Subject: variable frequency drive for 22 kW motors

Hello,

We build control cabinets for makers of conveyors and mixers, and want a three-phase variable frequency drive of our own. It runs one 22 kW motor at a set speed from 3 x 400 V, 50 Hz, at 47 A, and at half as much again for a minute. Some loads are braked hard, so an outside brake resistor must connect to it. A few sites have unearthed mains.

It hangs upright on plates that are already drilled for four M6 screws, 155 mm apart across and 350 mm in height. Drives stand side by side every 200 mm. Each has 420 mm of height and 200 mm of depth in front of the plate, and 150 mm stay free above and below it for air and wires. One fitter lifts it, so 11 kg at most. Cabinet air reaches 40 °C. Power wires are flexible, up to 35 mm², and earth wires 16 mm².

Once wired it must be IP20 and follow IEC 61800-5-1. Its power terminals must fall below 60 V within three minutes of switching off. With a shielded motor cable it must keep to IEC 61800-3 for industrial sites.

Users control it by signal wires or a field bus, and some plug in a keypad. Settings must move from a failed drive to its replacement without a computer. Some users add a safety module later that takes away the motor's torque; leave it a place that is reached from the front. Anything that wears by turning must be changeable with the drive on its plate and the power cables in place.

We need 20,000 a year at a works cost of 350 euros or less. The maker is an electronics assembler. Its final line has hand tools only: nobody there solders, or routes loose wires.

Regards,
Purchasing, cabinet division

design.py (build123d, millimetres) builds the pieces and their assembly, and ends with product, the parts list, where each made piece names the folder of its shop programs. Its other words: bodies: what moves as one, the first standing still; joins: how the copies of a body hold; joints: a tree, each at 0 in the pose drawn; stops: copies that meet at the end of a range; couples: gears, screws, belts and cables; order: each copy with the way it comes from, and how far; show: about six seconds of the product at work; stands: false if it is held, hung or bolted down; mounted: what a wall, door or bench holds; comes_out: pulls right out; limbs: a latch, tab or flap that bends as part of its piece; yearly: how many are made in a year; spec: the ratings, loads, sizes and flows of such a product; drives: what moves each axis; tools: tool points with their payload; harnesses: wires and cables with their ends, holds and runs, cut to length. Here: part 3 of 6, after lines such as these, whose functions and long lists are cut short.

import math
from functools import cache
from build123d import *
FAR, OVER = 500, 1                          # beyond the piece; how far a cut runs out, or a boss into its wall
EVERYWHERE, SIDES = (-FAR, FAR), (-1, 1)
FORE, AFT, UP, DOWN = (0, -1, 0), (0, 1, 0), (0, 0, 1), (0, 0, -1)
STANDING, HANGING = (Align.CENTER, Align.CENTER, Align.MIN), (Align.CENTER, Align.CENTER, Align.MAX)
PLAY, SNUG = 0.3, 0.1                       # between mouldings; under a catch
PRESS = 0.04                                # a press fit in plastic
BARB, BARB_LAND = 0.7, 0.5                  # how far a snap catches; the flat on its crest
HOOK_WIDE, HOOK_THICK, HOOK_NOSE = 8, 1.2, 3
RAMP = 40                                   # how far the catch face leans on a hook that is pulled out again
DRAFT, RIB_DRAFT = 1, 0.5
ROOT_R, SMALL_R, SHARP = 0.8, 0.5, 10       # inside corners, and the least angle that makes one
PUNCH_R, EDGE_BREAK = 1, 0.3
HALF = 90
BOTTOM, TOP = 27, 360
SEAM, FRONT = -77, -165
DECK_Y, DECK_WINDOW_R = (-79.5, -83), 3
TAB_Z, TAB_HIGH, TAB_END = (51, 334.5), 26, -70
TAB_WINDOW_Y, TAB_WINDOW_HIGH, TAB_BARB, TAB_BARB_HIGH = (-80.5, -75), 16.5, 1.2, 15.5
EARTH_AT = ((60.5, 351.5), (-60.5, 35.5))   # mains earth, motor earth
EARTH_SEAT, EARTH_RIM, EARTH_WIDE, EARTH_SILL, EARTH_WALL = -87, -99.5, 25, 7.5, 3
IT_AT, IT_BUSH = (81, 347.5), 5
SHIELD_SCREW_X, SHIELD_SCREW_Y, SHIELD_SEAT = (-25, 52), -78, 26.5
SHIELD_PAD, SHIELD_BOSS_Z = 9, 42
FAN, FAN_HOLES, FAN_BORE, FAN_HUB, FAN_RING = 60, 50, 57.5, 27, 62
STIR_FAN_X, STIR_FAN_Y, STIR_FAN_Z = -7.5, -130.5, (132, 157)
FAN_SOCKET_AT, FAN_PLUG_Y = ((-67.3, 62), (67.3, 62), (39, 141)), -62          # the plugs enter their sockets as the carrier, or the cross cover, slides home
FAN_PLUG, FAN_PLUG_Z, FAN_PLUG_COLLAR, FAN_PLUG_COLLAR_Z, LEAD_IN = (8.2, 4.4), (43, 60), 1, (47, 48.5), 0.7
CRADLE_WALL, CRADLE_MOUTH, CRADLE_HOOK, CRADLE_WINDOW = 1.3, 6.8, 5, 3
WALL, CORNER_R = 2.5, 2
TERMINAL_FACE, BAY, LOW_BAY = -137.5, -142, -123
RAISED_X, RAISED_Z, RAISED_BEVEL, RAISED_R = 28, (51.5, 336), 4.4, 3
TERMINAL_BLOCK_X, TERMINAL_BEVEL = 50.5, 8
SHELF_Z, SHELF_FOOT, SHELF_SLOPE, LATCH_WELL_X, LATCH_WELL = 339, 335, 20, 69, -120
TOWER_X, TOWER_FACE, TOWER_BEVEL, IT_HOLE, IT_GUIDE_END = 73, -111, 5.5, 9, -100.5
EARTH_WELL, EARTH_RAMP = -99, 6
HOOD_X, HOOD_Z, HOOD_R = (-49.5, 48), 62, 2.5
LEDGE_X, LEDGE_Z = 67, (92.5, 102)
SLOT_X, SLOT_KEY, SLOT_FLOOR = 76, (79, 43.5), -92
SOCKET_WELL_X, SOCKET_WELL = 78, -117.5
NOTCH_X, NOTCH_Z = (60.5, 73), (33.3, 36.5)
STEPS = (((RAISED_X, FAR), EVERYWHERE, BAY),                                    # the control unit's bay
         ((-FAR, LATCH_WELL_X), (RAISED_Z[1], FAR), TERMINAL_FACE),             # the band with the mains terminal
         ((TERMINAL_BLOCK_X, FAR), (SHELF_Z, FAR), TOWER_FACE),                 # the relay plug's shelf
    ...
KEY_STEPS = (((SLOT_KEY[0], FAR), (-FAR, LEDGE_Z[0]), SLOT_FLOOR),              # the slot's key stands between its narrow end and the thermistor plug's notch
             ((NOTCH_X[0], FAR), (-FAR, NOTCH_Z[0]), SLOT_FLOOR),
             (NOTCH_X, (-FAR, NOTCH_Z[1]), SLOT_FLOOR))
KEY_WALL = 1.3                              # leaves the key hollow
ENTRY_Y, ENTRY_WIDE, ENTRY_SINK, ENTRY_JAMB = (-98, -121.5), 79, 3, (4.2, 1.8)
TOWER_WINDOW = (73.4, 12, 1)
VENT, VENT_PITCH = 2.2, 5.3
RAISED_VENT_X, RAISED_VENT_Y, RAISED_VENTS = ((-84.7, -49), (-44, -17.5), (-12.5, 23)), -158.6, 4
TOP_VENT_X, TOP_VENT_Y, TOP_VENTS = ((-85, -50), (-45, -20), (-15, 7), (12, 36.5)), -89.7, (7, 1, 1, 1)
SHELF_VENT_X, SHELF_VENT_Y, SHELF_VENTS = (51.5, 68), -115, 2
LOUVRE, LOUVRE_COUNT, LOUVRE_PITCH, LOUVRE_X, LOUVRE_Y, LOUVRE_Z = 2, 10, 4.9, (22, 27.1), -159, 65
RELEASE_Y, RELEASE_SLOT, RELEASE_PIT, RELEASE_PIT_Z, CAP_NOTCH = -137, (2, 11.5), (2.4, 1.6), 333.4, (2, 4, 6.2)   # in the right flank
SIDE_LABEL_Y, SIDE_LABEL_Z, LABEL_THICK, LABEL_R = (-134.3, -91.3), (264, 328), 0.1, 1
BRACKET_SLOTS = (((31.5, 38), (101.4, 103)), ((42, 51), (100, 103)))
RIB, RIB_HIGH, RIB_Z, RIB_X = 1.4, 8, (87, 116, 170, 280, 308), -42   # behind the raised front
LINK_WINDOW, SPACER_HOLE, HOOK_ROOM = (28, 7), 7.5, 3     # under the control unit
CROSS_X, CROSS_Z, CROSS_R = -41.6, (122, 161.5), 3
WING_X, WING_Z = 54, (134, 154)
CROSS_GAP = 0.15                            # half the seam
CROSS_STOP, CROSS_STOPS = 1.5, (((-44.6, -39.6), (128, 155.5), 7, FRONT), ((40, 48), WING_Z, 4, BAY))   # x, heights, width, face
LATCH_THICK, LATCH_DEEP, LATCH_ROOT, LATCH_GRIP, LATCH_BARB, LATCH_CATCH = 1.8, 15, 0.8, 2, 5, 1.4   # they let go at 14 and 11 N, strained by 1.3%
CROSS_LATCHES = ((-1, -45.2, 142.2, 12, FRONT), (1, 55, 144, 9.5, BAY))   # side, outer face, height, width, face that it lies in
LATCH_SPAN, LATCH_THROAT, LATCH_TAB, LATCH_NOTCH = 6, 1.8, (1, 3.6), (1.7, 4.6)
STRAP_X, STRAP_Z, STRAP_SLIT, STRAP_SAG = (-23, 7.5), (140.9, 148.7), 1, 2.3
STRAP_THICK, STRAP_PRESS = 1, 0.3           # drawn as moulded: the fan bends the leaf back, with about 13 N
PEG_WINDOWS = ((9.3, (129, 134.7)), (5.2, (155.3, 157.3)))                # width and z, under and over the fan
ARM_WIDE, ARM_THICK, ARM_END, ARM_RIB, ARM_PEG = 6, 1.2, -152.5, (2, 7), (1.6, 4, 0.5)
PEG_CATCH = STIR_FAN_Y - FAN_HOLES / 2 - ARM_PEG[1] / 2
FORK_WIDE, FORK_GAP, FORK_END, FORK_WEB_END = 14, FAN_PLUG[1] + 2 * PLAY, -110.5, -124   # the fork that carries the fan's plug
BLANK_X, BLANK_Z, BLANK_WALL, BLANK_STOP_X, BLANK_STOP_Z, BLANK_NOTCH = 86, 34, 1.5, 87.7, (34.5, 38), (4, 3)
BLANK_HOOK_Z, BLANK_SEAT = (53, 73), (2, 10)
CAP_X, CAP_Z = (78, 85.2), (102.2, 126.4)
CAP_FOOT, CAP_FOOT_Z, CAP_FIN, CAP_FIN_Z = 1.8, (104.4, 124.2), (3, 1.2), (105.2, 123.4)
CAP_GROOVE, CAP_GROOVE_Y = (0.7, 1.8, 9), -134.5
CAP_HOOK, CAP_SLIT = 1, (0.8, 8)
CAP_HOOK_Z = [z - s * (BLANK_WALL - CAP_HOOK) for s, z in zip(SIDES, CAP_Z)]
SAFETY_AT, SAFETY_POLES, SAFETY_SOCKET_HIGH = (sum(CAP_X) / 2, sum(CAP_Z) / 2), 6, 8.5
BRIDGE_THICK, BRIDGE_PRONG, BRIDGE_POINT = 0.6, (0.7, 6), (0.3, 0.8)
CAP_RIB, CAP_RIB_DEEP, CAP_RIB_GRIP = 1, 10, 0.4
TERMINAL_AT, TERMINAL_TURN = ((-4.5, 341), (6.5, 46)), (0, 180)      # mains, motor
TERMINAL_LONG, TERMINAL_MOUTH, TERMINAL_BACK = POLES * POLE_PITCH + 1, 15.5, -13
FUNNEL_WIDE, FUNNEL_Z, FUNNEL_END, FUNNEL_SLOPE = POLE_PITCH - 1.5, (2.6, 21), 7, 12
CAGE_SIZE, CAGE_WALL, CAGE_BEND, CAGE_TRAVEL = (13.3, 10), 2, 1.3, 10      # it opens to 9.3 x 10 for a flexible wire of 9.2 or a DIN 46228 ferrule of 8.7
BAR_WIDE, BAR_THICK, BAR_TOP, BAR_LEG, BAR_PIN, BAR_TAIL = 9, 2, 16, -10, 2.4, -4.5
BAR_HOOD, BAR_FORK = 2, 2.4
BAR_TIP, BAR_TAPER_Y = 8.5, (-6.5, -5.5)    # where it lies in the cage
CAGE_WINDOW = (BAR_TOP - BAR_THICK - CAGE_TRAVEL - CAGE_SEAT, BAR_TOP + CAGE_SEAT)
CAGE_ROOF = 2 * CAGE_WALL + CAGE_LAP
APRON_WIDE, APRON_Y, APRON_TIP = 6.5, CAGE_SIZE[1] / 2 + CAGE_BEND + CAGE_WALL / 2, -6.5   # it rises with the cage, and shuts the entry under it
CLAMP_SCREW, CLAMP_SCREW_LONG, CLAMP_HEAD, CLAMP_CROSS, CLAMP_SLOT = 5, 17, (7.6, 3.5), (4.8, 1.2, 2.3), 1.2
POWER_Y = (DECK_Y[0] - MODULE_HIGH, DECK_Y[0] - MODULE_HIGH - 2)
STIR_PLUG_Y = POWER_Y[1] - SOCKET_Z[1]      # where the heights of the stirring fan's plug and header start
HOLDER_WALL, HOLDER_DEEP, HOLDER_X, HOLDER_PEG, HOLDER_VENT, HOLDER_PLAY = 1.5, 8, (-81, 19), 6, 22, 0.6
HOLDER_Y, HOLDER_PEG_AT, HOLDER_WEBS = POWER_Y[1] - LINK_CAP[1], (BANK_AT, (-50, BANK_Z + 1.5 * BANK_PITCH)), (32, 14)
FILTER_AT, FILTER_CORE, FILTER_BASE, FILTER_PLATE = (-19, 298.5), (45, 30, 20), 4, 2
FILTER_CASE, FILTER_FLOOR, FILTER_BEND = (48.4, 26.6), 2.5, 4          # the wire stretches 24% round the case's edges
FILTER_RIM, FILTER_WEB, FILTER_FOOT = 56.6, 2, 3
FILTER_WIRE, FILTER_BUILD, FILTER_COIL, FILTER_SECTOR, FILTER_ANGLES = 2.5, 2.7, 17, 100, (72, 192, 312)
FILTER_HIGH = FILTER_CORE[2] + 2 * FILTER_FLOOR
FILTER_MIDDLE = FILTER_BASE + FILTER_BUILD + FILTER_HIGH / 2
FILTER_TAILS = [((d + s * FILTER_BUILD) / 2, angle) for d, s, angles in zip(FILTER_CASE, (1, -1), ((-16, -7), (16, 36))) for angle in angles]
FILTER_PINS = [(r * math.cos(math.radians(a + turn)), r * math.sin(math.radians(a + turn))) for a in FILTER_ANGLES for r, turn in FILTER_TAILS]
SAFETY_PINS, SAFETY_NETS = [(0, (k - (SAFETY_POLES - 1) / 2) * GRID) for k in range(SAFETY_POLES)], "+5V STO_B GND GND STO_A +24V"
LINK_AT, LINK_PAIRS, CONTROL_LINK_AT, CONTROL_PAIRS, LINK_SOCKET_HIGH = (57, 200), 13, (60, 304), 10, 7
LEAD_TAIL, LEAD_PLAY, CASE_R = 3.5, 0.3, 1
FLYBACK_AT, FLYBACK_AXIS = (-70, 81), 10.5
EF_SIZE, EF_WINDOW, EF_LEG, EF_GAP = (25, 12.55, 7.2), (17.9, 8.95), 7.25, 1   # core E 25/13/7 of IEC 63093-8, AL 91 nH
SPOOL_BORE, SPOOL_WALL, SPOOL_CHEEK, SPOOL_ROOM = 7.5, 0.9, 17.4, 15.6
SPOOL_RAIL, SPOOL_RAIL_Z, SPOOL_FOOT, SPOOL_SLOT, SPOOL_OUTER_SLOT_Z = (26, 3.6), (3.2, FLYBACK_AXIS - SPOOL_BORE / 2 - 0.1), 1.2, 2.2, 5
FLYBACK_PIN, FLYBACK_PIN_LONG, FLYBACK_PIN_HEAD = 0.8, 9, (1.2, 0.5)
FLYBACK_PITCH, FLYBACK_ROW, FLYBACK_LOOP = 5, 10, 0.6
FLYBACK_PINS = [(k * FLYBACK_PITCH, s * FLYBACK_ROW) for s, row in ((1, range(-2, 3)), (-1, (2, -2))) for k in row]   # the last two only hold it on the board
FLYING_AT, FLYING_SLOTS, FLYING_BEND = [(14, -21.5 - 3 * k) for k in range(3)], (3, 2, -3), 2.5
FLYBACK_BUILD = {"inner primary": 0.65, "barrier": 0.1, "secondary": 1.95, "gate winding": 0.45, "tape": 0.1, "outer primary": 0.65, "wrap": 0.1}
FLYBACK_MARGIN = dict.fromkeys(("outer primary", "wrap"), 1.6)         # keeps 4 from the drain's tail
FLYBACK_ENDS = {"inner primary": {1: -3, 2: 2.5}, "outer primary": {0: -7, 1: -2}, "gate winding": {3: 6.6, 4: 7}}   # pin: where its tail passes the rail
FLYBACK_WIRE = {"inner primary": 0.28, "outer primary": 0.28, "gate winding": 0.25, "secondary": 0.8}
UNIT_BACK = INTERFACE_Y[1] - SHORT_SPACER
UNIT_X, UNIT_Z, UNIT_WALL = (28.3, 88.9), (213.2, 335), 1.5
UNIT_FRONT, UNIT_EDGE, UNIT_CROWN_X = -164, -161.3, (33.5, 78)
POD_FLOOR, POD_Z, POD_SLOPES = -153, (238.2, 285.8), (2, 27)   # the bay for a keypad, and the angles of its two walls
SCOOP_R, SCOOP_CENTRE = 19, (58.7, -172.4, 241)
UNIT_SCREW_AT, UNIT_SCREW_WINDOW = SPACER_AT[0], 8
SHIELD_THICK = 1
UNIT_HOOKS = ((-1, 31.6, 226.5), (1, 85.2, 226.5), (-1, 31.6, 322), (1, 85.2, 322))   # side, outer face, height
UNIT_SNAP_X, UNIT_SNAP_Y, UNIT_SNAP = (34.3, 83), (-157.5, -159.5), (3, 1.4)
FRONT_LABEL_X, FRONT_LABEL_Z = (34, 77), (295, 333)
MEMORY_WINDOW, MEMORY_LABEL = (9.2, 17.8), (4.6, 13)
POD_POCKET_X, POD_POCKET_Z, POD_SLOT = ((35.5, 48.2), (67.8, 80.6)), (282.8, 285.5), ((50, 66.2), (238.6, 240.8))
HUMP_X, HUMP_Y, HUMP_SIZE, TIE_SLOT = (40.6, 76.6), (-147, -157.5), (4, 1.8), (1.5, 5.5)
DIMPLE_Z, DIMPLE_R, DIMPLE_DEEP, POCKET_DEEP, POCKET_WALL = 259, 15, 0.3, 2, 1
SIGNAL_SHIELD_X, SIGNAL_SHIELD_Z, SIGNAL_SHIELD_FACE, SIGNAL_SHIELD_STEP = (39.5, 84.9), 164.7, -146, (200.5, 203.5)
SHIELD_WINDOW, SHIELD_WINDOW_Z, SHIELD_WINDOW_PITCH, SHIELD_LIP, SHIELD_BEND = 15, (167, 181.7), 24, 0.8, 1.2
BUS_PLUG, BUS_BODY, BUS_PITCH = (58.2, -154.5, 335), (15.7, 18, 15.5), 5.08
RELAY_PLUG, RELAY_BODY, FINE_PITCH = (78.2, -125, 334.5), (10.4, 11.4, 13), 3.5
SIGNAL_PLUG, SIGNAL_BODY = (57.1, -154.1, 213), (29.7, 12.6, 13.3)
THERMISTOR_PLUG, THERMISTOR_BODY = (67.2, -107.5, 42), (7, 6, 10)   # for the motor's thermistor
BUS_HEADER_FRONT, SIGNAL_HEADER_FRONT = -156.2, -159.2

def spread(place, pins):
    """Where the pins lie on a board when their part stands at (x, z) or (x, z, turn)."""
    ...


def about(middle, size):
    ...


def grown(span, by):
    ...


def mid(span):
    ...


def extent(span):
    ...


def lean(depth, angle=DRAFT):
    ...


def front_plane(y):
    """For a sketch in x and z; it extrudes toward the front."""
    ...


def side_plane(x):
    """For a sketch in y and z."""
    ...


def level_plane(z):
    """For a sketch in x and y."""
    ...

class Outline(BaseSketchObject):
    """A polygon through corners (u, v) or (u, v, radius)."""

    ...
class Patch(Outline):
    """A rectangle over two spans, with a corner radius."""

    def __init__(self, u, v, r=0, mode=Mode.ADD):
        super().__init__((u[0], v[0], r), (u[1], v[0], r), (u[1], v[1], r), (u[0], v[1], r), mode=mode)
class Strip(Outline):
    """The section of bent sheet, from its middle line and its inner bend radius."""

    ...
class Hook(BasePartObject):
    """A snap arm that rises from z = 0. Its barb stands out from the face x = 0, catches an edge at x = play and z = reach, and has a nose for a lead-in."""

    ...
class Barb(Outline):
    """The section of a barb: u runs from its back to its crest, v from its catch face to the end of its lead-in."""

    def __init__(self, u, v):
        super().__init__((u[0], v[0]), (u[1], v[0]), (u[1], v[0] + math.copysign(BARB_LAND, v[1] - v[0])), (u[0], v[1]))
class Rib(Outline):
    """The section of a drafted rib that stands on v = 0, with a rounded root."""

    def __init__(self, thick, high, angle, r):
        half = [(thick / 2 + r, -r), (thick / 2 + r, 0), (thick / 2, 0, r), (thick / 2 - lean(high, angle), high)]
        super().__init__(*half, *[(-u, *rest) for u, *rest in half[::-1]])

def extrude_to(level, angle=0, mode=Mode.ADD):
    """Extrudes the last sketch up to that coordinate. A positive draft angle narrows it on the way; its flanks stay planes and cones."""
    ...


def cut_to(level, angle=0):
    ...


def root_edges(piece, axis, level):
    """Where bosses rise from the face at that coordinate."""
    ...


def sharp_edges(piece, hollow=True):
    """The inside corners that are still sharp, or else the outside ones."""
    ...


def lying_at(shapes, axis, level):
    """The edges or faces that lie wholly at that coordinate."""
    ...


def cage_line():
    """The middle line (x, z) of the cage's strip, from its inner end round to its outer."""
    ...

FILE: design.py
def apron_line():
    """The middle line (y, z) of the apron, from the middle of the cage's floor."""
    floor = CAGE_WINDOW[0] - CAGE_WALL / 2
    return [(0, floor), (APRON_Y, floor), (APRON_Y, APRON_TIP)]


def make_terminal_cage():
    """Rises on its screw and squeezes the wire against the bar with 4 to 5.6 kN. Both lapped ends are tapped: under load they spring apart and lock the screw"""
    with BuildPart() as cage:
        with BuildSketch(Plane.XZ):
            Strip(cage_line(), CAGE_WALL, CAGE_BEND)
        extrude(amount=CAGE_SIZE[1] / 2, both=True)
        with BuildSketch(Plane.YZ):
            Strip(apron_line(), CAGE_WALL, CAGE_BEND)
        extrude(amount=APRON_WIDE / 2, both=True)
        with Locations((0, 0, CAGE_WINDOW[1] + CAGE_ROOF)):
            Hole(CLAMP_SCREW / 2, CAGE_ROOF)
    return cage.part


def make_terminal_bar():
    """Carries the current to two solder pins"""
    level = BAR_TOP - BAR_THICK / 2
    with BuildPart() as bar:
        with BuildSketch(Plane.YZ):
            Strip([(CAGE_SIZE[1] / 2, level), (BAR_LEG, level), (BAR_LEG, BAR_TAIL)], BAR_THICK, BAR_THICK)
        extrude(amount=BAR_WIDE / 2, both=True)
        with BuildSketch(Plane.XZ):
            Patch(about(0, BAR_WIDE - 2 * BAR_PIN), (-FAR, BAR_FORK), PUNCH_R)
        cut_to(TERMINAL_BACK)
        with BuildSketch():
            Outline(*zip((BAR_WIDE / 2, BAR_TIP / 2), BAR_TAPER_Y), (BAR_TIP / 2, FUNNEL_END), (BAR_WIDE / 2, FUNNEL_END))
            mirror(about=Plane.YZ)
        cut_to(BAR_TOP)
    return bar.part


def make_terminal_screw():
    """M5, with a cross and a slot; its tip bears on the bar."""
    (across, high), (long, wide, deep) = CLAMP_HEAD, CLAMP_CROSS
    with BuildPart() as screw:
        Cylinder(across / 2, high, align=STANDING)
        fillet(screw.edges().sort_by(Axis.Z)[-1], EDGE_BREAK)
        Cylinder(CLAMP_SCREW / 2, CLAMP_SCREW_LONG, align=HANGING)
        chamfer(screw.edges().sort_by(Axis.Z)[0], SMALL_R)
        with BuildSketch(level_plane(high)):
            for angle in (0, 90):
                Rectangle(long, wide, rotation=angle)
        cut_to(high - deep)
        with BuildSketch(level_plane(high)):
            Rectangle(across + OVER, wide)
        cut_to(high - CLAMP_SLOT)
    return screw.part


# ---------------------------------------------------------------- Mains filter choke: Z up from the board

def make_filter_base():
    """Stands on three feet and leads the wires' ends to the board; three webs carry the ring and part the windings."""
    (outer, inner), seat = FILTER_CASE, FILTER_BASE + FILTER_BUILD
    web = [*[(outer / 2, v) for v in about(0, FILTER_WEB)], (lean(FILTER_WEB / 2, 30), FILTER_WEB / 2)]
    with BuildPart() as base:
        with BuildSketch(level_plane(FILTER_BASE - FILTER_PLATE)):
            Circle(FILTER_RIM / 2)
        extrude_to(FILTER_BASE, DRAFT)
        with BuildSketch(level_plane(FILTER_BASE - FILTER_PLATE)), PolarLocations(outer / 2, len(FILTER_ANGLES), FILTER_ANGLES[0]):
            Circle(FILTER_FOOT / 2)
        extrude_to(0, DRAFT)
        fillet(root_edges(base, Axis.Z, FILTER_BASE - FILTER_PLATE), SMALL_R)
        with BuildSketch(level_plane(FILTER_BASE)):
            Outline(*[(*corner, ROOT_R) for angle in FILTER_ANGLES for corner in spread((0, 0, angle + 180), web)])
        extrude_to(seat + FILTER_HIGH, RIB_DRAFT)
        fillet(root_edges(base, Axis.Z, FILTER_BASE), SMALL_R)
        with BuildSketch(level_plane(seat)):
            Circle(outer)
            Circle(inner / 2, mode=Mode.SUBTRACT)
        cut_to(seat + FILTER_HIGH, -RIB_DRAFT)
        with Locations(*FILTER_PINS):
            Hole(FILTER_WIRE / 2 + PLAY)
    return base.part


def make_filter_core():
    with BuildPart() as core:
        with BuildSketch():
            Circle(FILTER_CORE[0] / 2)
            Circle(FILTER_CORE[1] / 2, mode=Mode.SUBTRACT)
        extrude(amount=FILTER_CORE[2] / 2, both=True)
    return core.part


def make_filter_case():
    """One of two troughs that enclose the core and round its edges for the wire; they meet at z = 0."""
    (outer, inner), (*core, high) = (d / 2 for d in FILTER_CASE), (size / 2 for size in FILTER_CORE)
    room, taper = grown(core, SNUG), lean(FILTER_HIGH / 2, RIB_DRAFT)
    with BuildPart() as case:
        with BuildSketch(Plane.XZ):
            Outline((inner, 0), (outer, 0), (outer - taper, FILTER_HIGH / 2, FILTER_BEND), (inner + taper, FILTER_HIGH / 2, FILTER_BEND))
            Outline(*[(r, 0) for r in grown(room, taper)], *[(r, high, EDGE_BREAK) for r in room[::-1]], mode=Mode.SUBTRACT)
        revolve(axis=Axis.Z)
    return case.part


def make_filter_winding():
    """Three turns of two wires, whose stripped ends pass the base and are soldered in the board. The turns are drawn as one shell"""
    eye, high = [d / 2 for d in FILTER_CASE], about(0, FILTER_HIGH)
    with BuildPart() as winding:
        with BuildSketch(Plane.XZ.rotated((0, 0, -FILTER_SECTOR / 2))):
            Patch(grown(eye, FILTER_BUILD), grown(high, FILTER_BUILD), FILTER_BEND + FILTER_BUILD)
            Patch(eye, high, FILTER_BEND, Mode.SUBTRACT)
        revolve(axis=Axis.Z, revolution_arc=FILTER_SECTOR)
        Box(2 * FILTER_RIM, FILTER_COIL, 2 * FILTER_HIGH, mode=Mode.INTERSECT)
        with BuildSketch():
            for r, angle in FILTER_TAILS:
                with PolarLocations(r, 1, angle):
                    Circle(FILTER_WIRE / 2)
        extrude_to(-FILTER_MIDDLE - LEAD_TAIL)
    return winding.part


# ---------------------------------------------------------------- Flyback transformer: Y along the legs, Z up from the board

def make_flyback_core():
    """One half; the two meet at y = 0, and their centre legs are ground back for the gap."""
    (wide, long, thick), foot = EF_SIZE, (Align.CENTER, Align.MIN)
    with BuildPart() as core:
        with BuildSketch():
            Rectangle(wide, long, align=foot)
            Rectangle(*EF_WINDOW, align=foot, mode=Mode.SUBTRACT)
            with Locations((0, EF_GAP / 2)):
                Rectangle(EF_LEG, EF_WINDOW[1], align=foot)
        extrude(amount=thick / 2, both=True)
        fillet(core.edges().filter_by(Axis.Z).filter_by_position(Axis.Y, EF_GAP, long), EDGE_BREAK)
    return core.part


def spool_bore(s):
    with BuildPart() as bore:
        with BuildSketch(Plane.XZ), Locations((0, FLYBACK_AXIS)):
            RectangleRounded(SPOOL_BORE, SPOOL_BORE, EDGE_BREAK)
        extrude_to(s * (SPOOL_ROOM / 2 + SPOOL_WALL), -RIB_DRAFT)
    return bore.part


def make_flyback_bobbin():
    """Each cheek carries a rail that is moulded over the pins, with four slots for the wires and two feet."""
    inside, tube = SPOOL_ROOM / 2, SPOOL_BORE + 2 * SPOOL_WALL
    rail, pin = (inside, inside + SPOOL_RAIL[1]), make_flyback_pin()
    with BuildPart() as bobbin:
        with BuildSketch(front_plane(inside)) as cheek:
            with Locations((0, FLYBACK_AXIS)):
                Trapezoid(SPOOL_CHEEK, SPOOL_CHEEK, 90 - DRAFT)
            fillet(cheek.vertices(), SPOOL_WALL)
        extrude_to(inside + SPOOL_WALL)
        split(bisect_by=level_plane(SPOOL_RAIL_Z[0]))
        with BuildSketch(level_plane(FLYBACK_AXIS)):
            Patch(EVERYWHERE, (0, inside))
        cut_to(2 * FLYBACK_AXIS, -RIB_DRAFT)
        with BuildSketch(Plane.XZ), Locations((0, FLYBACK_AXIS)):
            RectangleRounded(tube, tube, SPOOL_WALL)
        extrude_to(inside + SPOOL_WALL)
        with BuildSketch(level_plane(SPOOL_RAIL_Z[0])):
            Patch(about(0, SPOOL_RAIL[0]), rail)
        extrude_to(SPOOL_RAIL_Z[1])
        with BuildSketch(), GridLocations(SPOOL_RAIL[0] - SPOOL_FOOT, 0, 2, 1):
            Patch(about(0, SPOOL_FOOT), rail)
        extrude_to(SPOOL_RAIL_Z[0])
        for pitch, roof in ((FLYBACK_PITCH, FLYBACK_AXIS - tube / 2), (3 * FLYBACK_PITCH, SPOOL_OUTER_SLOT_Z)):
            with BuildSketch(), GridLocations(pitch, 0, 2, 1):
                Patch(about(0, SPOOL_SLOT), rail)
            cut_to(roof)
        add(spool_bore(1), mode=Mode.SUBTRACT)
        mirror(about=Plane.XZ)
        with Locations(*FLYBACK_PINS):
            add(pin, mode=Mode.SUBTRACT)
    return bobbin.part


def make_flyback_pin():
    """Its head anchors it in the rail."""
    with BuildPart() as pin:
        with Locations((0, 0, FLYBACK_PIN_LONG - LEAD_TAIL)):
            Cylinder(FLYBACK_PIN / 2, FLYBACK_PIN_LONG, align=HANGING)
            Cylinder(FLYBACK_PIN_HEAD[0] / 2, FLYBACK_PIN_HEAD[1], align=HANGING)
    return pin.part


def flyback_bed(name):
    """How far over the bobbin's bore that layer begins."""
    return SPOOL_WALL + sum(list(FLYBACK_BUILD.values())[:list(FLYBACK_BUILD).index(name)])


def flyback_layer(name):
    """A winding or a tape; a live winding's tails pass the rail's slots, and are wrapped round their pins. The turns are drawn as one sleeve"""
    r, thick, half = flyback_bed(name), FLYBACK_BUILD[name], SPOOL_ROOM / 2 - FLYBACK_MARGIN.get(name, 0)
    level = SPOOL_RAIL_Z[0] - (4 if name == "outer primary" else 2) * FLYBACK_LOOP
    with BuildPart() as layer:
        with BuildSketch(Plane.XZ):
            with Locations((0, FLYBACK_AXIS)):
                RectangleRounded(*[SPOOL_BORE + 2 * (r + thick)] * 2, r + thick)
                RectangleRounded(*[SPOOL_BORE + 2 * r] * 2, r, mode=Mode.SUBTRACT)
        extrude(amount=half, both=True)
        for pin, slot in FLYBACK_ENDS.get(name, {}).items():
            (x, y), round_corner = FLYBACK_PINS[pin], max(abs(slot) - SPOOL_BORE / 2, 0)
            far, end, start = abs(x - slot) > FLYBACK_PITCH, math.copysign(half, y), FLYBACK_AXIS - SPOOL_BORE / 2 - math.sqrt((r + thick / 2)**2 - round_corner**2)
            lane = end + math.copysign(FLYBACK_LOOP, y) if far else y
            turn = [(x - math.copysign(y - lane, x), lane, level)] if far else []
            with BuildLine() as way:
                FilletPolyline((slot, end, start), (slot, lane, start), (slot, lane, level), *turn, (x, y, level), radius=SMALL_R)
            with BuildSketch(front_plane(end)):
                with Locations((slot, start)):
                    Circle(FLYBACK_WIRE[name] / 2)
            sweep(path=way.wire())
            with Locations((x, y, level)):
                Cylinder(FLYBACK_PIN / 2 + FLYBACK_LOOP, 2 * FLYBACK_LOOP)
                Hole(FLYBACK_PIN / 2)
    return layer.part


def make_flyback_inner_primary():
    return flyback_layer("inner primary")


def make_flyback_outer_primary():
    return flyback_layer("outer primary")


def make_flyback_tape():
    return flyback_layer("tape")


def make_flyback_gate_winding():
    return flyback_layer("gate winding")


def make_flyback_barrier():
    return flyback_layer("barrier")


def make_flyback_secondary():
    """Its three leads keep their triple insulation through the rail's slots, past the core, and down to the board."""
    end, level = -SPOOL_ROOM / 2, FLYBACK_AXIS - SPOOL_BORE / 2 - flyback_bed("secondary") - FLYBACK_BUILD["secondary"] / 2
    with BuildPart() as secondary:
        add(flyback_layer("secondary"))
        for slot, (x, y) in zip(FLYING_SLOTS, FLYING_AT):
            with BuildLine() as way:
                FilletPolyline((slot, end, level), (slot, y, level), (x, y, level), (x, y, -LEAD_TAIL), radius=FLYING_BEND)
            with BuildSketch(front_plane(end)), Locations((slot, level)):
                Circle(FLYBACK_WIRE["secondary"] / 2)
            sweep(path=way.wire())
    return secondary.part


def make_flyback_wrap():
    return flyback_layer("wrap")


# ---------------------------------------------------------------- Housing and its covers

def flank(y):
    """Half the housing's width at the depth y."""
    return HALF - lean(y - SEAM)


def bevel(corner, out, size, wall):
    """The corners of what a chamfer takes off an edge that points toward out; with wall, off the room behind it."""
    (u, v), (a, b), size = (corner[0] - out[0] * wall, corner[1] - out[1] * wall), out, size - wall * (2 - math.sqrt(2))
    return (u - a * (size + PLAY), v + b * PLAY), (u + a * PLAY, v + b * PLAY), (u + a * PLAY, v - b * (size + PLAY))

@cache
def housing_block(wall):
    """The housing as a solid; with wall, the room inside it."""
    sunk = lambda y: lean(y - SEAM)
    with BuildPart() as form:
        with BuildSketch(front_plane(SEAM)):
            Patch(grown((-HALF, HALF), -wall), grown((BOTTOM, TOP), -wall), 0 if wall else CORNER_R)
        extrude_to(FRONT + wall, DRAFT)
        for steps, side in ((STEPS, wall), (KEY_STEPS, min(wall, KEY_WALL))):
            for x, z, floor in steps:
                with BuildSketch(front_plane(floor + wall)):
                    Patch(*[grown(span, side + sunk(floor + wall)) for span in (x, z)])
                cut_to(FRONT - OVER, -DRAFT)
        # A ramp in the earth clamp's well; bevels on the raised front, both terminal bands, the tower and the shelf
        y, z = EARTH_WELL + wall + OVER, SHELF_Z - wall - OVER
        with BuildSketch(side_plane(TERMINAL_BLOCK_X - wall - OVER)):
            Outline((y, z), (y - EARTH_RAMP - 2 * OVER, z), (y, z + EARTH_RAMP + 2 * OVER))
        extrude_to(TOWER_X + wall + OVER)
        with BuildSketch():
            for s, x in zip(SIDES, (-HALF, RAISED_X)):
                Outline(*bevel((x - s * sunk(FRONT), FRONT), (s, -1), RAISED_BEVEL, wall))
        cut_to(TOP)
        for (start, end), y, z, s, size in (((-FAR, TERMINAL_BLOCK_X), TERMINAL_FACE, TOP, 1, TERMINAL_BEVEL), (HOOD_X, TERMINAL_FACE, BOTTOM, -1, TERMINAL_BEVEL),
                                            ((TOWER_X, FAR), TOWER_FACE, TOP, 1, TOWER_BEVEL)):
            with BuildSketch(side_plane(start)):
                Outline(*bevel((y, z - s * sunk(y)), (-1, s), size, wall))
            cut_to(end)
        foot = SHELF_FOOT - wall / math.cos(math.radians(SHELF_SLOPE))
        with BuildSketch(side_plane(TERMINAL_BLOCK_X)):
            Outline((BAY, foot), (BAY + (SHELF_Z - foot) / lean(1, SHELF_SLOPE), SHELF_Z), (BAY, SHELF_Z))
        cut_to(FAR)
    return form.part


@cache
def housing_form(wall=0):
    """The same, with its blends."""
    with BuildPart() as form:
        add(housing_block(wall))
        if not wall:
            long_edges = form.edges().filter_by(Axis.Z).filter_by(lambda edge: edge.length > HALF)
            fillet(long_edges.filter_by_position(Axis.Y, FRONT, FRONT + RAISED_BEVEL + OVER), RAISED_R)
            fillet(form.edges().sort_by_distance((HOOD_X[1], TERMINAL_FACE, HOOD_Z))[:3], HOOD_R)
        fillet(sharp_edges(form, hollow=not wall) - lying_at(form.edges(), Axis.Y, SEAM), ROOT_R)
    return form.part


def cross_outline(by):
    """The cross cover with its wing, seen from the front and grown by so much."""
    (low, high), (wing_low, wing_high), side = grown(CROSS_Z, by), grown(WING_Z, by), RAISED_X - lean(BAY - SEAM) + CROSS_GAP + by
    left, right, r = CROSS_X - by, WING_X + by, CROSS_R + by
    return [(left, low, r), (side, low), (side, wing_low), (right, wing_low, r), (right, wing_high, r), (side, wing_high), (side, high), (left, high, r)]


def blank_outline(by):
    """The slot blank, seen from the front; it is keyed by its lower left corner."""
    left, key, step = SLOT_X + PLAY - by, SLOT_KEY[0] + PLAY - by, SLOT_KEY[1] + PLAY - by
    right, (low, high) = BLANK_X + by, grown((BLANK_Z, LEDGE_Z[0] - PLAY), by)
    return [(left, high), (left, step), (key, step), (key, low), (right, low), (right, high)]


def end_openings(s):
    """Vents, wire entries and plug ports in the top (s = 1)."""
    end, middle = TOP if s > 0 else BOTTOM, TERMINAL_AT[s < 0][0]
    if s > 0:
        grilles = [*[(x, RAISED_VENT_Y, RAISED_VENTS, RAISED_Z[1]) for x in RAISED_VENT_X], (SHELF_VENT_X, SHELF_VENT_Y, SHELF_VENTS, SHELF_Z),
                   *[(x, TOP_VENT_Y - (count - 1) * VENT_PITCH, count, TOP) for x, count in zip(TOP_VENT_X, TOP_VENTS)]]
        plug, body, shelf = RELAY_PLUG, RELAY_BODY, SHELF_Z
    else:
        grilles = [(x, RAISED_VENT_Y, RAISED_VENTS, RAISED_Z[0]) for x in RAISED_VENT_X[1:]]
        plug, body, shelf = THERMISTOR_PLUG, THERMISTOR_BODY, NOTCH_Z[1]
    with BuildPart() as openings:
        with BuildSketch(level_plane(end + s * OVER)):
            Patch(about(middle, TERMINAL_LONG + 2 * PLAY), ENTRY_Y)
        extrude_to(end - s * (ENTRY_SINK + 2 * WALL))
        with BuildSketch(level_plane(end + s * OVER)):
            Patch(about(middle, ENTRY_WIDE), (ENTRY_Y[0], TERMINAL_FACE))
        extrude_to(end - s * ENTRY_SINK)
        for x, first, count, level in grilles:
            with BuildSketch(level_plane(level + s * OVER)), GridLocations(0, VENT_PITCH, 1, count, Align.MIN):
                Patch(x, about(first, VENT), SMALL_R)
            extrude_to(level - 2 * s * WALL)
        with BuildSketch(level_plane(shelf + s * OVER)), Locations(plug[:2]):
            RectangleRounded(body[0] + 2 * PLAY, body[1] + 2 * PLAY, SMALL_R)
        extrude_to(shelf - 2 * s * WALL)
    return openings.part


def side_openings(s):
    """Windows for the chassis's barbs; at the right also those for freeing the control unit's locking hook and the socket cap."""
    outside, inside, (deep, wide, high) = side_plane(s * (HALF + OVER)), s * (flank(FRONT) - WALL), CAP_NOTCH
    with BuildPart() as openings:
        with BuildSketch(outside):
            for z in TAB_Z:
                Patch(TAB_WINDOW_Y, about(z, TAB_WINDOW_HIGH), SMALL_R)
        extrude_to(inside)
        if s > 0:
            for z, size, end in ((UNIT_HOOKS[1][2], RELEASE_SLOT, inside), (RELEASE_PIT_Z, RELEASE_PIT, HALF - WALL)):
                with BuildSketch(outside), Locations((RELEASE_Y, z)):
                    Rectangle(*size)
                extrude_to(end)
            with BuildSketch(outside):
                Patch((SOCKET_WELL - OVER, SOCKET_WELL + wide), about(mid(CAP_Z), high))
            extrude_to(HALF - deep)
    return openings.part


def louvres():
    with BuildPart() as slots:
        with BuildSketch(front_plane(LOUVRE_Y)), GridLocations(0, LOUVRE_PITCH, 1, LOUVRE_COUNT, Align.MIN):
            Patch(LOUVRE_X, about(LOUVRE_Z, LOUVRE))
        extrude_to(LOW_BAY + WALL + OVER, -RIB_DRAFT)
    return slots.part


def rim_notches():
    """Room for the chassis's earth bosses and the motor shield's pads."""
    with BuildPart() as notches:
        with BuildSketch(front_plane(EARTH_RIM - SMALL_R)):
            for (x, z), s, edge in zip(EARTH_AT, (1, -1), (TOP, BOTTOM)):
                Patch((x - s * (EARTH_WIDE / 2 + 2 * PLAY), x + s * EARTH_WIDE / 2), (z - s * (EARTH_SILL + EARTH_WALL + PLAY), edge + s * WALL), SMALL_R)
        extrude_to(SEAM + OVER, -RIB_DRAFT)
        with BuildSketch(front_plane(DECK_Y[1] - PLAY)):
            for x in SHIELD_SCREW_X:
                Patch(about(x, SHIELD_PAD + 2 * PLAY), about(BOTTOM, SHIELD_PAD))
        extrude_to(SEAM + OVER, -DRAFT)
    return notches.part


def housing_ribs():
    """They stiffen the raised front round the capacitor holder, which two pegs enter; a U-shaped one guides the screwdriver to the IT screw"""
    inside, (x, z) = FRONT + WALL, IT_AT
    with BuildPart() as ribs:
        for start, levels in ((-HALF, RIB_Z[:3]), (RIB_X, RIB_Z[3:])):
            with BuildSketch(side_plane(start)), Locations(*[Location((inside, level), -90) for level in levels]):
                Rib(RIB, RIB_HIGH, RIB_DRAFT, SMALL_R)
            extrude_to(RAISED_X)
        with BuildSketch(front_plane(inside)), Locations(*HOLDER_PEG_AT):
            Circle(HOLDER_PEG / 2)
        extrude_to(inside + RIB_HIGH, DRAFT)
        chamfer(lying_at(ribs.edges(), Axis.Y, inside + RIB_HIGH).filter_by(GeomType.CIRCLE), SMALL_R)
        with BuildSketch(front_plane(inside)), Locations(*HOLDER_PEG_AT):
            Circle(HOLDER_PEG / 2 - RIB)
        cut_to(inside + RIB_HIGH, -RIB_DRAFT)
        with BuildSketch(front_plane(TOWER_FACE + WALL)):
            SlotCenterPoint((HALF, z), (x, z), IT_HOLE + PLAY + 2 * RIB)
            SlotCenterPoint((HALF, z), (x, z), IT_HOLE + PLAY, mode=Mode.SUBTRACT)
        extrude_to(IT_GUIDE_END, RIB_DRAFT)
        add(housing_block(OVER), mode=Mode.INTERSECT)
    return ribs.part


def entry_frames():
    """They back the sunk rims round the terminals' wire entries"""
    with BuildPart() as frames:
        for (x, _), s, end in zip(TERMINAL_AT, (1, -1), (TOP, BOTTOM)):
            level = end - s * ENTRY_SINK
            with BuildSketch(front_plane(TERMINAL_FACE)):
                Patch(about(x, ENTRY_WIDE + 2 * WALL), (level - s * WALL, end))
            extrude_to(ENTRY_Y[1], DRAFT)
            with BuildSketch(front_plane(ENTRY_Y[1])), GridLocations(ENTRY_WIDE + OVER, 0, 2, 1):
                Patch(about(x, ENTRY_JAMB[0]), (level - s * ENTRY_JAMB[1], end))
            extrude_to(ENTRY_Y[0] + WALL, RIB_DRAFT)
        add(housing_block(OVER), mode=Mode.INTERSECT)
    return frames.part


def make_housing():
    with BuildPart() as housing:
        add(housing_form())
        add(housing_form(WALL), mode=Mode.SUBTRACT)
        # Tabs that snap over the chassis
        with BuildSketch(front_plane(SEAM)):
            for z in TAB_Z:
                Patch((HALF - WALL, HALF), about(z, TAB_HIGH))
            mirror(about=Plane.YZ)
        extrude_to(TAB_END, RIB_DRAFT)
        # Wire entries, vents, windows for the terminals' screws, and the way to the IT screw
        add(entry_frames())
        with BuildSketch(front_plane(TERMINAL_FACE - OVER)):
            with Locations(*[(x, z + s * PLAY) for (x, z), s in zip(TERMINAL_AT, (1, -1))]):
                RectangleRounded(*TOWER_WINDOW)
        cut_to(TERMINAL_FACE + WALL + SMALL_R)
        add([*map(end_openings, SIDES), *map(side_openings, SIDES), louvres(), rim_notches()], mode=Mode.SUBTRACT)
        add(housing_ribs())
        with BuildSketch(front_plane(TOWER_FACE)), Locations(IT_AT):
            Circle(IT_HOLE / 2)
        cut_to(TOWER_FACE + WALL)
        # The cross cover's opening, with its stops and the notches for its latches
        with BuildSketch(front_plane(BAY + WALL)):
            Outline(*cross_outline(CROSS_GAP))
        cut_to(FRONT, -RIB_DRAFT)
        for x, heights, wide, y in CROSS_STOPS:
            with BuildSketch(front_plane(y + WALL)):
                for z in heights:
                    Patch(x, about(z, wide))
            extrude(amount=-CROSS_STOP)
        for s, face, z, wide, y in CROSS_LATCHES:
            with BuildSketch(front_plane(y)):
                Patch((face + s * PLAY, face - s * LATCH_SPAN), about(z, wide + 2 * PLAY))
                Patch((face, face + s * LATCH_NOTCH[0]), about(z, LATCH_NOTCH[1]))
            cut_to(y + WALL)
        # Under the control unit: its connector, its earth spacer and its hooks
        with BuildSketch(front_plane(BAY)):
            with Locations(CONTROL_LINK_AT):
                RectangleRounded(*LINK_WINDOW, ROOT_R)
            with Locations(UNIT_SCREW_AT):
                Circle(SPACER_HOLE / 2)
            for s, face, z in UNIT_HOOKS:
                Patch((face + s * PLAY, face - s * HOOK_ROOM), about(z, HOOK_WIDE + 2 * PLAY), PLAY)
        cut_to(BAY + WALL + OVER)
        with BuildSketch(level_plane(SHIELD_WINDOW_Z[0])), Locations(Location((mid(SIGNAL_SHIELD_X), BAY), 180)):   # backs the signal shield's free end
            Rib(RIB, BAY - SIGNAL_SHIELD_FACE - SHIELD_THICK - PLAY, DRAFT, SMALL_R)
        extrude_to(SHIELD_WINDOW_Z[1])
        # Lower bay: two slots for a shield bracket, and the openings behind the blanks
        with BuildSketch(front_plane(LOW_BAY)):
            for x, z in BRACKET_SLOTS:
                Patch(x, z, EDGE_BREAK)
        cut_to(LOW_BAY + WALL)
        with BuildSketch(front_plane(SLOT_FLOOR - OVER)) as slot:
            Outline(*blank_outline(PLAY))
            Patch((BLANK_X - BLANK_NOTCH[0], BLANK_X + PLAY), (BLANK_Z - BLANK_NOTCH[1], BLANK_Z))
            fillet(slot.vertices(), ROOT_R)
        cut_to(SLOT_FLOOR + WALL + OVER)
        with BuildSketch(front_plane(SLOT_FLOOR + WALL)):   # the blank's seats
            for z in BLANK_HOOK_Z:
                Patch((SLOT_X - WALL, SLOT_X + BLANK_SEAT[0]), about(z, BLANK_SEAT[1]))
        extrude(amount=-WALL)
        with BuildSketch(front_plane(SOCKET_WELL)):
            Patch(grown(CAP_X, PLAY - BLANK_WALL), grown(CAP_HOOK_Z, PLAY), SMALL_R)
        cut_to(SOCKET_WELL + WALL + OVER)
    return housing.part


def peg_windows():
    """The mould reaches the catch faces of the fan's pegs through them."""
    with BuildPart() as windows:
        with BuildSketch(front_plane(FRONT - OVER)), GridLocations(FAN_HOLES, 0, 2, 1):
            for wide, z in PEG_WINDOWS:
                Patch(about(STIR_FAN_X, wide), z, SMALL_R)
        extrude_to(PEG_CATCH)
    return windows.part


def latch_throats():
    """The gaps in the cross cover's U-shaped latches."""
    with BuildPart() as throats:
        for s, face, z, wide, y in CROSS_LATCHES:
            bottom = y + LATCH_DEEP - LATCH_THICK
            with BuildSketch(front_plane(bottom)):
                Patch((face - s * LATCH_THROAT, face - s * (LATCH_SPAN - LATCH_THICK)), about(z, wide + 2 * PLAY))
            extrude_to(y - OVER, -RIB_DRAFT)
            fillet(lying_at(throats.edges(), Axis.Y, bottom).filter_by(Axis.Z), ROOT_R)
    return throats.part


def fork_windows():
    """They take the collar of the stirring fan's plug, and let it float"""
    x, z = FAN_SOCKET_AT[2]
    with BuildPart() as windows:
        with BuildSketch(level_plane(z)), Locations((x, STIR_PLUG_Y)):
            Patch(about(0, FAN_PLUG[0] + 2 * (FAN_PLUG_COLLAR + PLAY)), grown(FAN_PLUG_COLLAR_Z, SNUG), EDGE_BREAK)
        extrude(amount=FORK_GAP, both=True)
    return windows.part


def plug_fork():
    """Two prongs behind the wing, joined by a web. They carry the stirring fan's plug, so that its short lead stays on the cover, 20 over the power board"""
    (x, z), root = FAN_SOCKET_AT[2], BAY + WALL
    with BuildPart() as fork:
        with BuildSketch(front_plane(FORK_END)), Locations((x, z)), GridLocations(0, FORK_GAP + CRADLE_WALL, 1, 2):
            Rectangle(FORK_WIDE, CRADLE_WALL)
        extrude_to(root, -RIB_DRAFT)
        chamfer(lying_at(fork.edges(), Axis.Y, FORK_END).filter_by(Axis.X).sort_by(Axis.Z)[1:3], LEAD_IN)
        with BuildSketch(front_plane(FORK_WEB_END)), Locations((x + (FORK_WIDE - CRADLE_WALL) / 2, z)):
            Rectangle(CRADLE_WALL, FORK_GAP + CRADLE_WALL)
        extrude_to(root, -RIB_DRAFT)
        add(fork_windows(), mode=Mode.SUBTRACT)
    return fork.part


def make_cross_cover():
    """Holds the stirring fan on four pegs and a leaf spring; its wing carries the fan's plug."""
    back, fan_face, (under, _), (_, over) = FRONT + WALL, STIR_FAN_Y - FAN / 2, *[z for _, z in PEG_WINDOWS]
    with BuildPart() as cover:
        add(housing_form())
        add(housing_form(WALL), mode=Mode.SUBTRACT)
        for s, (x, heights, wide, y) in zip(SIDES, CROSS_STOPS):   # lugs between the housing's stops take up its side play
            with BuildSketch(front_plane(y + WALL)):
                for z in heights:
                    Patch([x[s < 0] - s * by for by in (SNUG, SNUG + HOOK_THICK)], about(z, wide))
            extrude_to(y + WALL + CROSS_STOP, DRAFT)
        with BuildSketch(front_plane(BAY + WALL)):
            Outline(*cross_outline(-CROSS_GAP))
        extrude_to(FRONT, RIB_DRAFT, Mode.INTERSECT)
        # The leaf spring between two slits, with a ridge that bears on the fan
        with BuildSketch(front_plane(FRONT)):
            Patch(STRAP_X, grown(STRAP_Z, STRAP_SLIT))
        cut_to(back)
        with BuildSketch(level_plane(STRAP_Z[0])):
            with BuildLine():
                for y in (FRONT, FRONT + STRAP_THICK):
                    Spline((STRAP_X[0], y), (mid(STRAP_X), y + STRAP_SAG), (STRAP_X[1], y), tangents=((1, 0), (1, 0)))
                for x in STRAP_X:
                    Line((x, FRONT), (x, FRONT + STRAP_THICK))
            make_face()
            Patch(about(mid(STRAP_X), STRAP_THICK), (FRONT + STRAP_SAG + STRAP_THICK / 2, fan_face + STRAP_PRESS), EDGE_BREAK)
        extrude_to(STRAP_Z[1])
        # Four arms with pegs that enter the fan's holes; the lower two carry it on ribs
        add(peg_windows(), mode=Mode.SUBTRACT)
        with BuildSketch(front_plane(back)), GridLocations(FAN_HOLES, 0, 2, 1):
            for z in ((under, under - ARM_THICK), (over, over + ARM_THICK)):
                Patch(about(STIR_FAN_X, ARM_WIDE), z)
        extrude_to(ARM_END, RIB_DRAFT)
        with BuildSketch(front_plane(ARM_END - ARM_RIB[1])), GridLocations(FAN_HOLES, 0, 2, 1):
            Patch(about(STIR_FAN_X, ARM_RIB[0]), (under - SMALL_R, STIR_FAN_Z[0]))
        extrude_to(ARM_END, RIB_DRAFT)
        with BuildSketch(*[side_plane(x) for x in about(STIR_FAN_X, FAN_HOLES)]):
            for s, z in zip(SIDES, STIR_FAN_Z):
                Outline((PEG_CATCH, z + s * OVER), (PEG_CATCH, z - s * ARM_PEG[2]), (PEG_CATCH + 2 * BARB_LAND, z - s * ARM_PEG[2]), (PEG_CATCH + ARM_PEG[1], z + s * OVER))
        extrude(amount=ARM_PEG[0] / 2, both=True)
        # At each end a U-shaped latch, with two barbs and a tab for a small screwdriver
        for s, face, z, wide, y in CROSS_LATCHES:
            root, tall, catch = face - s * LATCH_SPAN, about(z, wide), y + WALL + 2 * SNUG
            with BuildSketch(front_plane(y)):
                Patch((root + s * LATCH_THICK, face), grown(tall, PLAY))
            cut_to(y + WALL)
            with BuildSketch(front_plane(y + WALL)):
                Patch((root - s * LATCH_ROOT, face), tall)
            extrude_to(y + LATCH_DEEP, RIB_DRAFT)
            with BuildSketch(front_plane(y + WALL)):
                Patch((face - s * LATCH_GRIP, face), tall)
            extrude_to(y)
            with BuildSketch(front_plane(y)):
                Patch((face, face + s * LATCH_TAB[0]), about(z, LATCH_TAB[1]))
            extrude(amount=-LATCH_THICK)
            for start, end in zip(grown(tall, -PLAY), about(z, LATCH_TAB[1] + 2 * PLAY)):
                with BuildSketch(level_plane(start)):
                    Barb((face - s * SMALL_R, face + s * (PLAY + LATCH_CATCH)), (catch, catch + LATCH_BARB))
                extrude_to(end)
        add(latch_throats(), mode=Mode.SUBTRACT)
        add(plug_fork())
    return cover.part


def make_slot_blank():
    """Fills the slot of the optional safety module."""
    rim, inside = SLOT_FLOOR + WALL, LOW_BAY + BLANK_WALL
    with BuildPart() as blank:
        with BuildSketch(front_plane(rim)):
            Outline(*[(*corner, ROOT_R) for corner in blank_outline(0)])
        extrude_to(LOW_BAY, RIB_DRAFT)
        fillet(lying_at(blank.edges(), Axis.Y, LOW_BAY), EDGE_BREAK)
        with BuildSketch(front_plane(rim)):
            Outline(*[(*corner, PUNCH_R) for corner in blank_outline(-BLANK_WALL)])
        cut_to(inside, RIB_DRAFT)
        fillet(lying_at(blank.edges(), Axis.Y, inside), SMALL_R)
        with BuildSketch(front_plane(SLOT_FLOOR)):
            Patch((BLANK_X - OVER, BLANK_STOP_X), BLANK_STOP_Z, ROOT_R)
        extrude(amount=BLANK_WALL)
        # Two hooks on the outer wall, and one between them on the inner
        with Locations(*[Plane((BLANK_X, rim - BARB_LAND, z), (1, 0, 0), AFT) for z in BLANK_HOOK_Z], Plane((SLOT_X + PLAY, rim - BARB_LAND, mid(BLANK_HOOK_Z)), (-1, 0, 0), AFT)):
            Hook(HOOK_WIDE, BLANK_WALL, BARB_LAND + SNUG)
    return blank.part


def nail_groove():
    deep, wide, long = CAP_GROOVE
    with BuildPart() as groove:
        with BuildSketch(side_plane(CAP_X[1] + OVER)), Locations((CAP_GROOVE_Y, mid(CAP_Z))):
            Rectangle(wide, long)
        extrude_to(CAP_X[1] - deep)
        fillet(groove.edges(), EDGE_BREAK)
    return groove.part


def cap_slits():
    """They free the end walls, so that the hooks can spring"""
    wide, deep = CAP_SLIT
    with BuildPart() as slits:
        with BuildSketch(front_plane(SOCKET_WELL)):
            for s, x in zip(SIDES, grown(CAP_X, -BLANK_WALL)):
                Patch((x, x - s * wide), grown(CAP_Z, OVER))
        extrude_to(SOCKET_WELL - deep, RIB_DRAFT)
        fillet(lying_at(slits.edges(), Axis.Y, SOCKET_WELL - deep).filter_by(Axis.Z), EDGE_BREAK)
    return slits.part


def bridge_outline():
    """The safety bridge, flat: u runs along the socket's row, v from the ceiling of the cap toward the board."""
    (wide, long), (tip, point_long), shoulder = BRIDGE_PRONG, BRIDGE_POINT, POWER_Y[1] - SAFETY_SOCKET_HIGH - SMALL_R - BAY - BLANK_WALL
    flank = [(wide / 2, shoulder), (wide / 2, shoulder + long - point_long), (tip / 2, shoulder + long)]
    prongs = [(middle + s * u, v) for _, middle in SAFETY_PINS[1:-1] for s in SIDES for u, v in flank[::-s]]
    return [(prongs[0][0], 0), *prongs[1:-1], (prongs[-1][0], 0)]


def make_safety_bridge():
    """Closes both channels of the safe torque off while no safety module is fitted. It leaves with the cap, and the gate drivers are then dark"""
    with BuildPart() as bridge:
        with BuildSketch():
            Outline(*bridge_outline())
        extrude(amount=BRIDGE_THICK / 2, both=True)
    return bridge.part


def make_socket_cap():
    """The dummy plug in the safety module's socket; it is gripped by its tall part."""
    foot, inside, (fin_high, fin_thick) = SOCKET_WELL - CAP_FOOT, BAY + BLANK_WALL, CAP_FIN
    with BuildPart() as cap:
        with BuildSketch(front_plane(SOCKET_WELL)):
            Patch(CAP_X, CAP_Z, SMALL_R)
        extrude_to(BAY, RIB_DRAFT)
        fillet(lying_at(cap.edges(), Axis.Y, BAY), EDGE_BREAK)
        with BuildSketch(front_plane(SOCKET_WELL)):
            Patch((CAP_X[1] - OVER, flank(foot)), CAP_FOOT_Z)
        extrude_to(foot)
        fillet(lying_at(cap.edges(), Axis.Y, foot).sort_by(Axis.X)[0], SMALL_R)
        with BuildSketch(front_plane(foot)):
            for z in CAP_FIN_Z:
                Patch((CAP_X[1] - OVER, flank(foot) - PLAY), about(z, fin_thick))
        extrude(amount=fin_high)
        with BuildSketch(front_plane(SOCKET_WELL)):
            Patch(grown(CAP_X, -BLANK_WALL), grown(CAP_Z, -BLANK_WALL), BLANK_WALL / 2)
        cut_to(inside, RIB_DRAFT)
        fillet(lying_at(cap.edges(), Axis.Y, inside), BLANK_WALL / 4)
        add([nail_groove(), cap_slits()], mode=Mode.SUBTRACT)
        # Two grooved ribs grip the bridge's edges
        wide = 2 * bridge_outline()[-1][0]
        with BuildSketch(front_plane(inside)), GridLocations(0, wide + CAP_RIB - 2 * CAP_RIB_GRIP, 1, 2):
            Patch(grown(CAP_X, -OVER), about(SAFETY_AT[1], CAP_RIB))
        extrude_to(inside + CAP_RIB_DEEP, RIB_DRAFT)
        with BuildSketch(front_plane(inside)), Locations(SAFETY_AT):
            Rectangle(BRIDGE_THICK - PRESS, wide - 2 * PRESS)
        cut_to(inside + CAP_RIB_DEEP)
        with Locations(*[Plane((mid(CAP_X), SOCKET_WELL, z), (0, 0, s), AFT) for s, z in zip(SIDES, CAP_HOOK_Z)]):
            Hook(extent(CAP_X) - 2 * (BLANK_WALL + CAP_SLIT[0]), CAP_HOOK, WALL + SNUG, ramp=RAMP)
    return cap.part


def label(wide, high):
    with BuildPart() as sticker:
        with BuildSketch():
            RectangleRounded(wide, high, LABEL_R)
        extrude(amount=LABEL_THICK)
    return sticker.part


def make_front_label():
    return label(extent(FRONT_LABEL_X), extent(FRONT_LABEL_Z))


def make_memory_label():
    return label(*MEMORY_LABEL)


def make_side_label():
    return label(extent(SIDE_LABEL_Y), extent(SIDE_LABEL_Z))


# ---------------------------------------------------------------- Control unit

@cache
def unit_form(wall=0):
    """The control cover as a solid; with wall, the room inside it."""
    floor, front, edge, (lower, upper) = POD_FLOOR + wall, UNIT_FRONT + wall, UNIT_EDGE + wall, POD_SLOPES
    low, high, before = POD_Z[0] - wall, POD_Z[1] + lean(wall, 45 - upper / 2), front - OVER
    with BuildPart() as form:
        with BuildSketch(front_plane(UNIT_BACK)):
            Patch(grown(UNIT_X, -wall), grown(UNIT_Z, -wall))
        extrude_to(front, RIB_DRAFT)
        with BuildSketch(Plane.YZ):
            Outline((edge, 0), (edge, low - lean(edge - floor, lower)), (floor, low), (floor, high), (before, high + lean(before - floor, upper)), (before, 0))
        cut_to(FAR)
        # The upper face is crowned toward both sides
        for x, crown in zip(UNIT_X, UNIT_CROWN_X):
            with BuildSketch():
                with BuildLine():
                    TangentArc((crown, front), (x, edge), tangent=(x - crown, 0))
                    Polyline((x, edge), (x, before), (crown, before), (crown, front))
                make_face()
            cut_to(FAR)
        if wall:
            fillet(form.edges() - lying_at(form.edges(), Axis.Y, UNIT_BACK), SMALL_R)
        with Locations(SCOOP_CENTRE):   # a finger gets under the keypad here
            Sphere(SCOOP_R + wall, mode=Mode.SUBTRACT)
    return form.part


def unit_notches():
    """Where the two plugs and the signal shield pass the control cover's end walls."""
    with BuildPart() as notches:
        for (x, _, z), header, front in ((BUS_PLUG, BUS_HEADER, BUS_HEADER_FRONT), (SIGNAL_PLUG, SIGNAL_HEADER, SIGNAL_HEADER_FRONT)):
            with BuildSketch(front_plane(UNIT_BACK + OVER)), Locations((x, z)):
                Rectangle(header[0] + OVER, 4 * UNIT_WALL)
            extrude_to(front - PLAY, RIB_DRAFT)
        with BuildSketch(front_plane(UNIT_BACK + OVER)):
            Patch(grown(SIGNAL_SHIELD_X, PLAY), about(UNIT_Z[0], 3 * UNIT_WALL))
        extrude_to(UNIT_BACK - SHIELD_THICK)
    return notches.part


def unit_end_windows(s):
    """Windows for the base's hooks; in the top (s = 1) also a slot beside each saddle, for the tie of a bus cable."""
    end = UNIT_Z[s > 0]
    with BuildPart() as windows:
        with BuildSketch(level_plane(end + s * UNIT_WALL)):
            for x in UNIT_SNAP_X:
                Patch(about(x, UNIT_SNAP[0] + 2 * PLAY), UNIT_SNAP_Y)
            if s > 0:
                with Locations(*[(x, mid(HUMP_Y)) for x in grown(HUMP_X, -mid((HUMP_SIZE[0], TIE_SLOT[0])))]):
                    Rectangle(*TIE_SLOT)
        extrude_to(end - s * (UNIT_WALL + OVER))
    return windows.part


def pod_pockets(wall=0):
    """They take the upper hooks of a keypad; with wall, the pads behind them."""
    with BuildPart() as pockets:
        with BuildSketch(front_plane(POD_FLOOR + POCKET_DEEP + wall)):
            for x in POD_POCKET_X:
                Patch(grown(x, wall), grown(POD_POCKET_Z, wall), EDGE_BREAK + wall)
        extrude(amount=POCKET_DEEP)
        fillet(pockets.edges().group_by(Axis.Y)[-1], EDGE_BREAK - SNUG + wall)
    return pockets.part
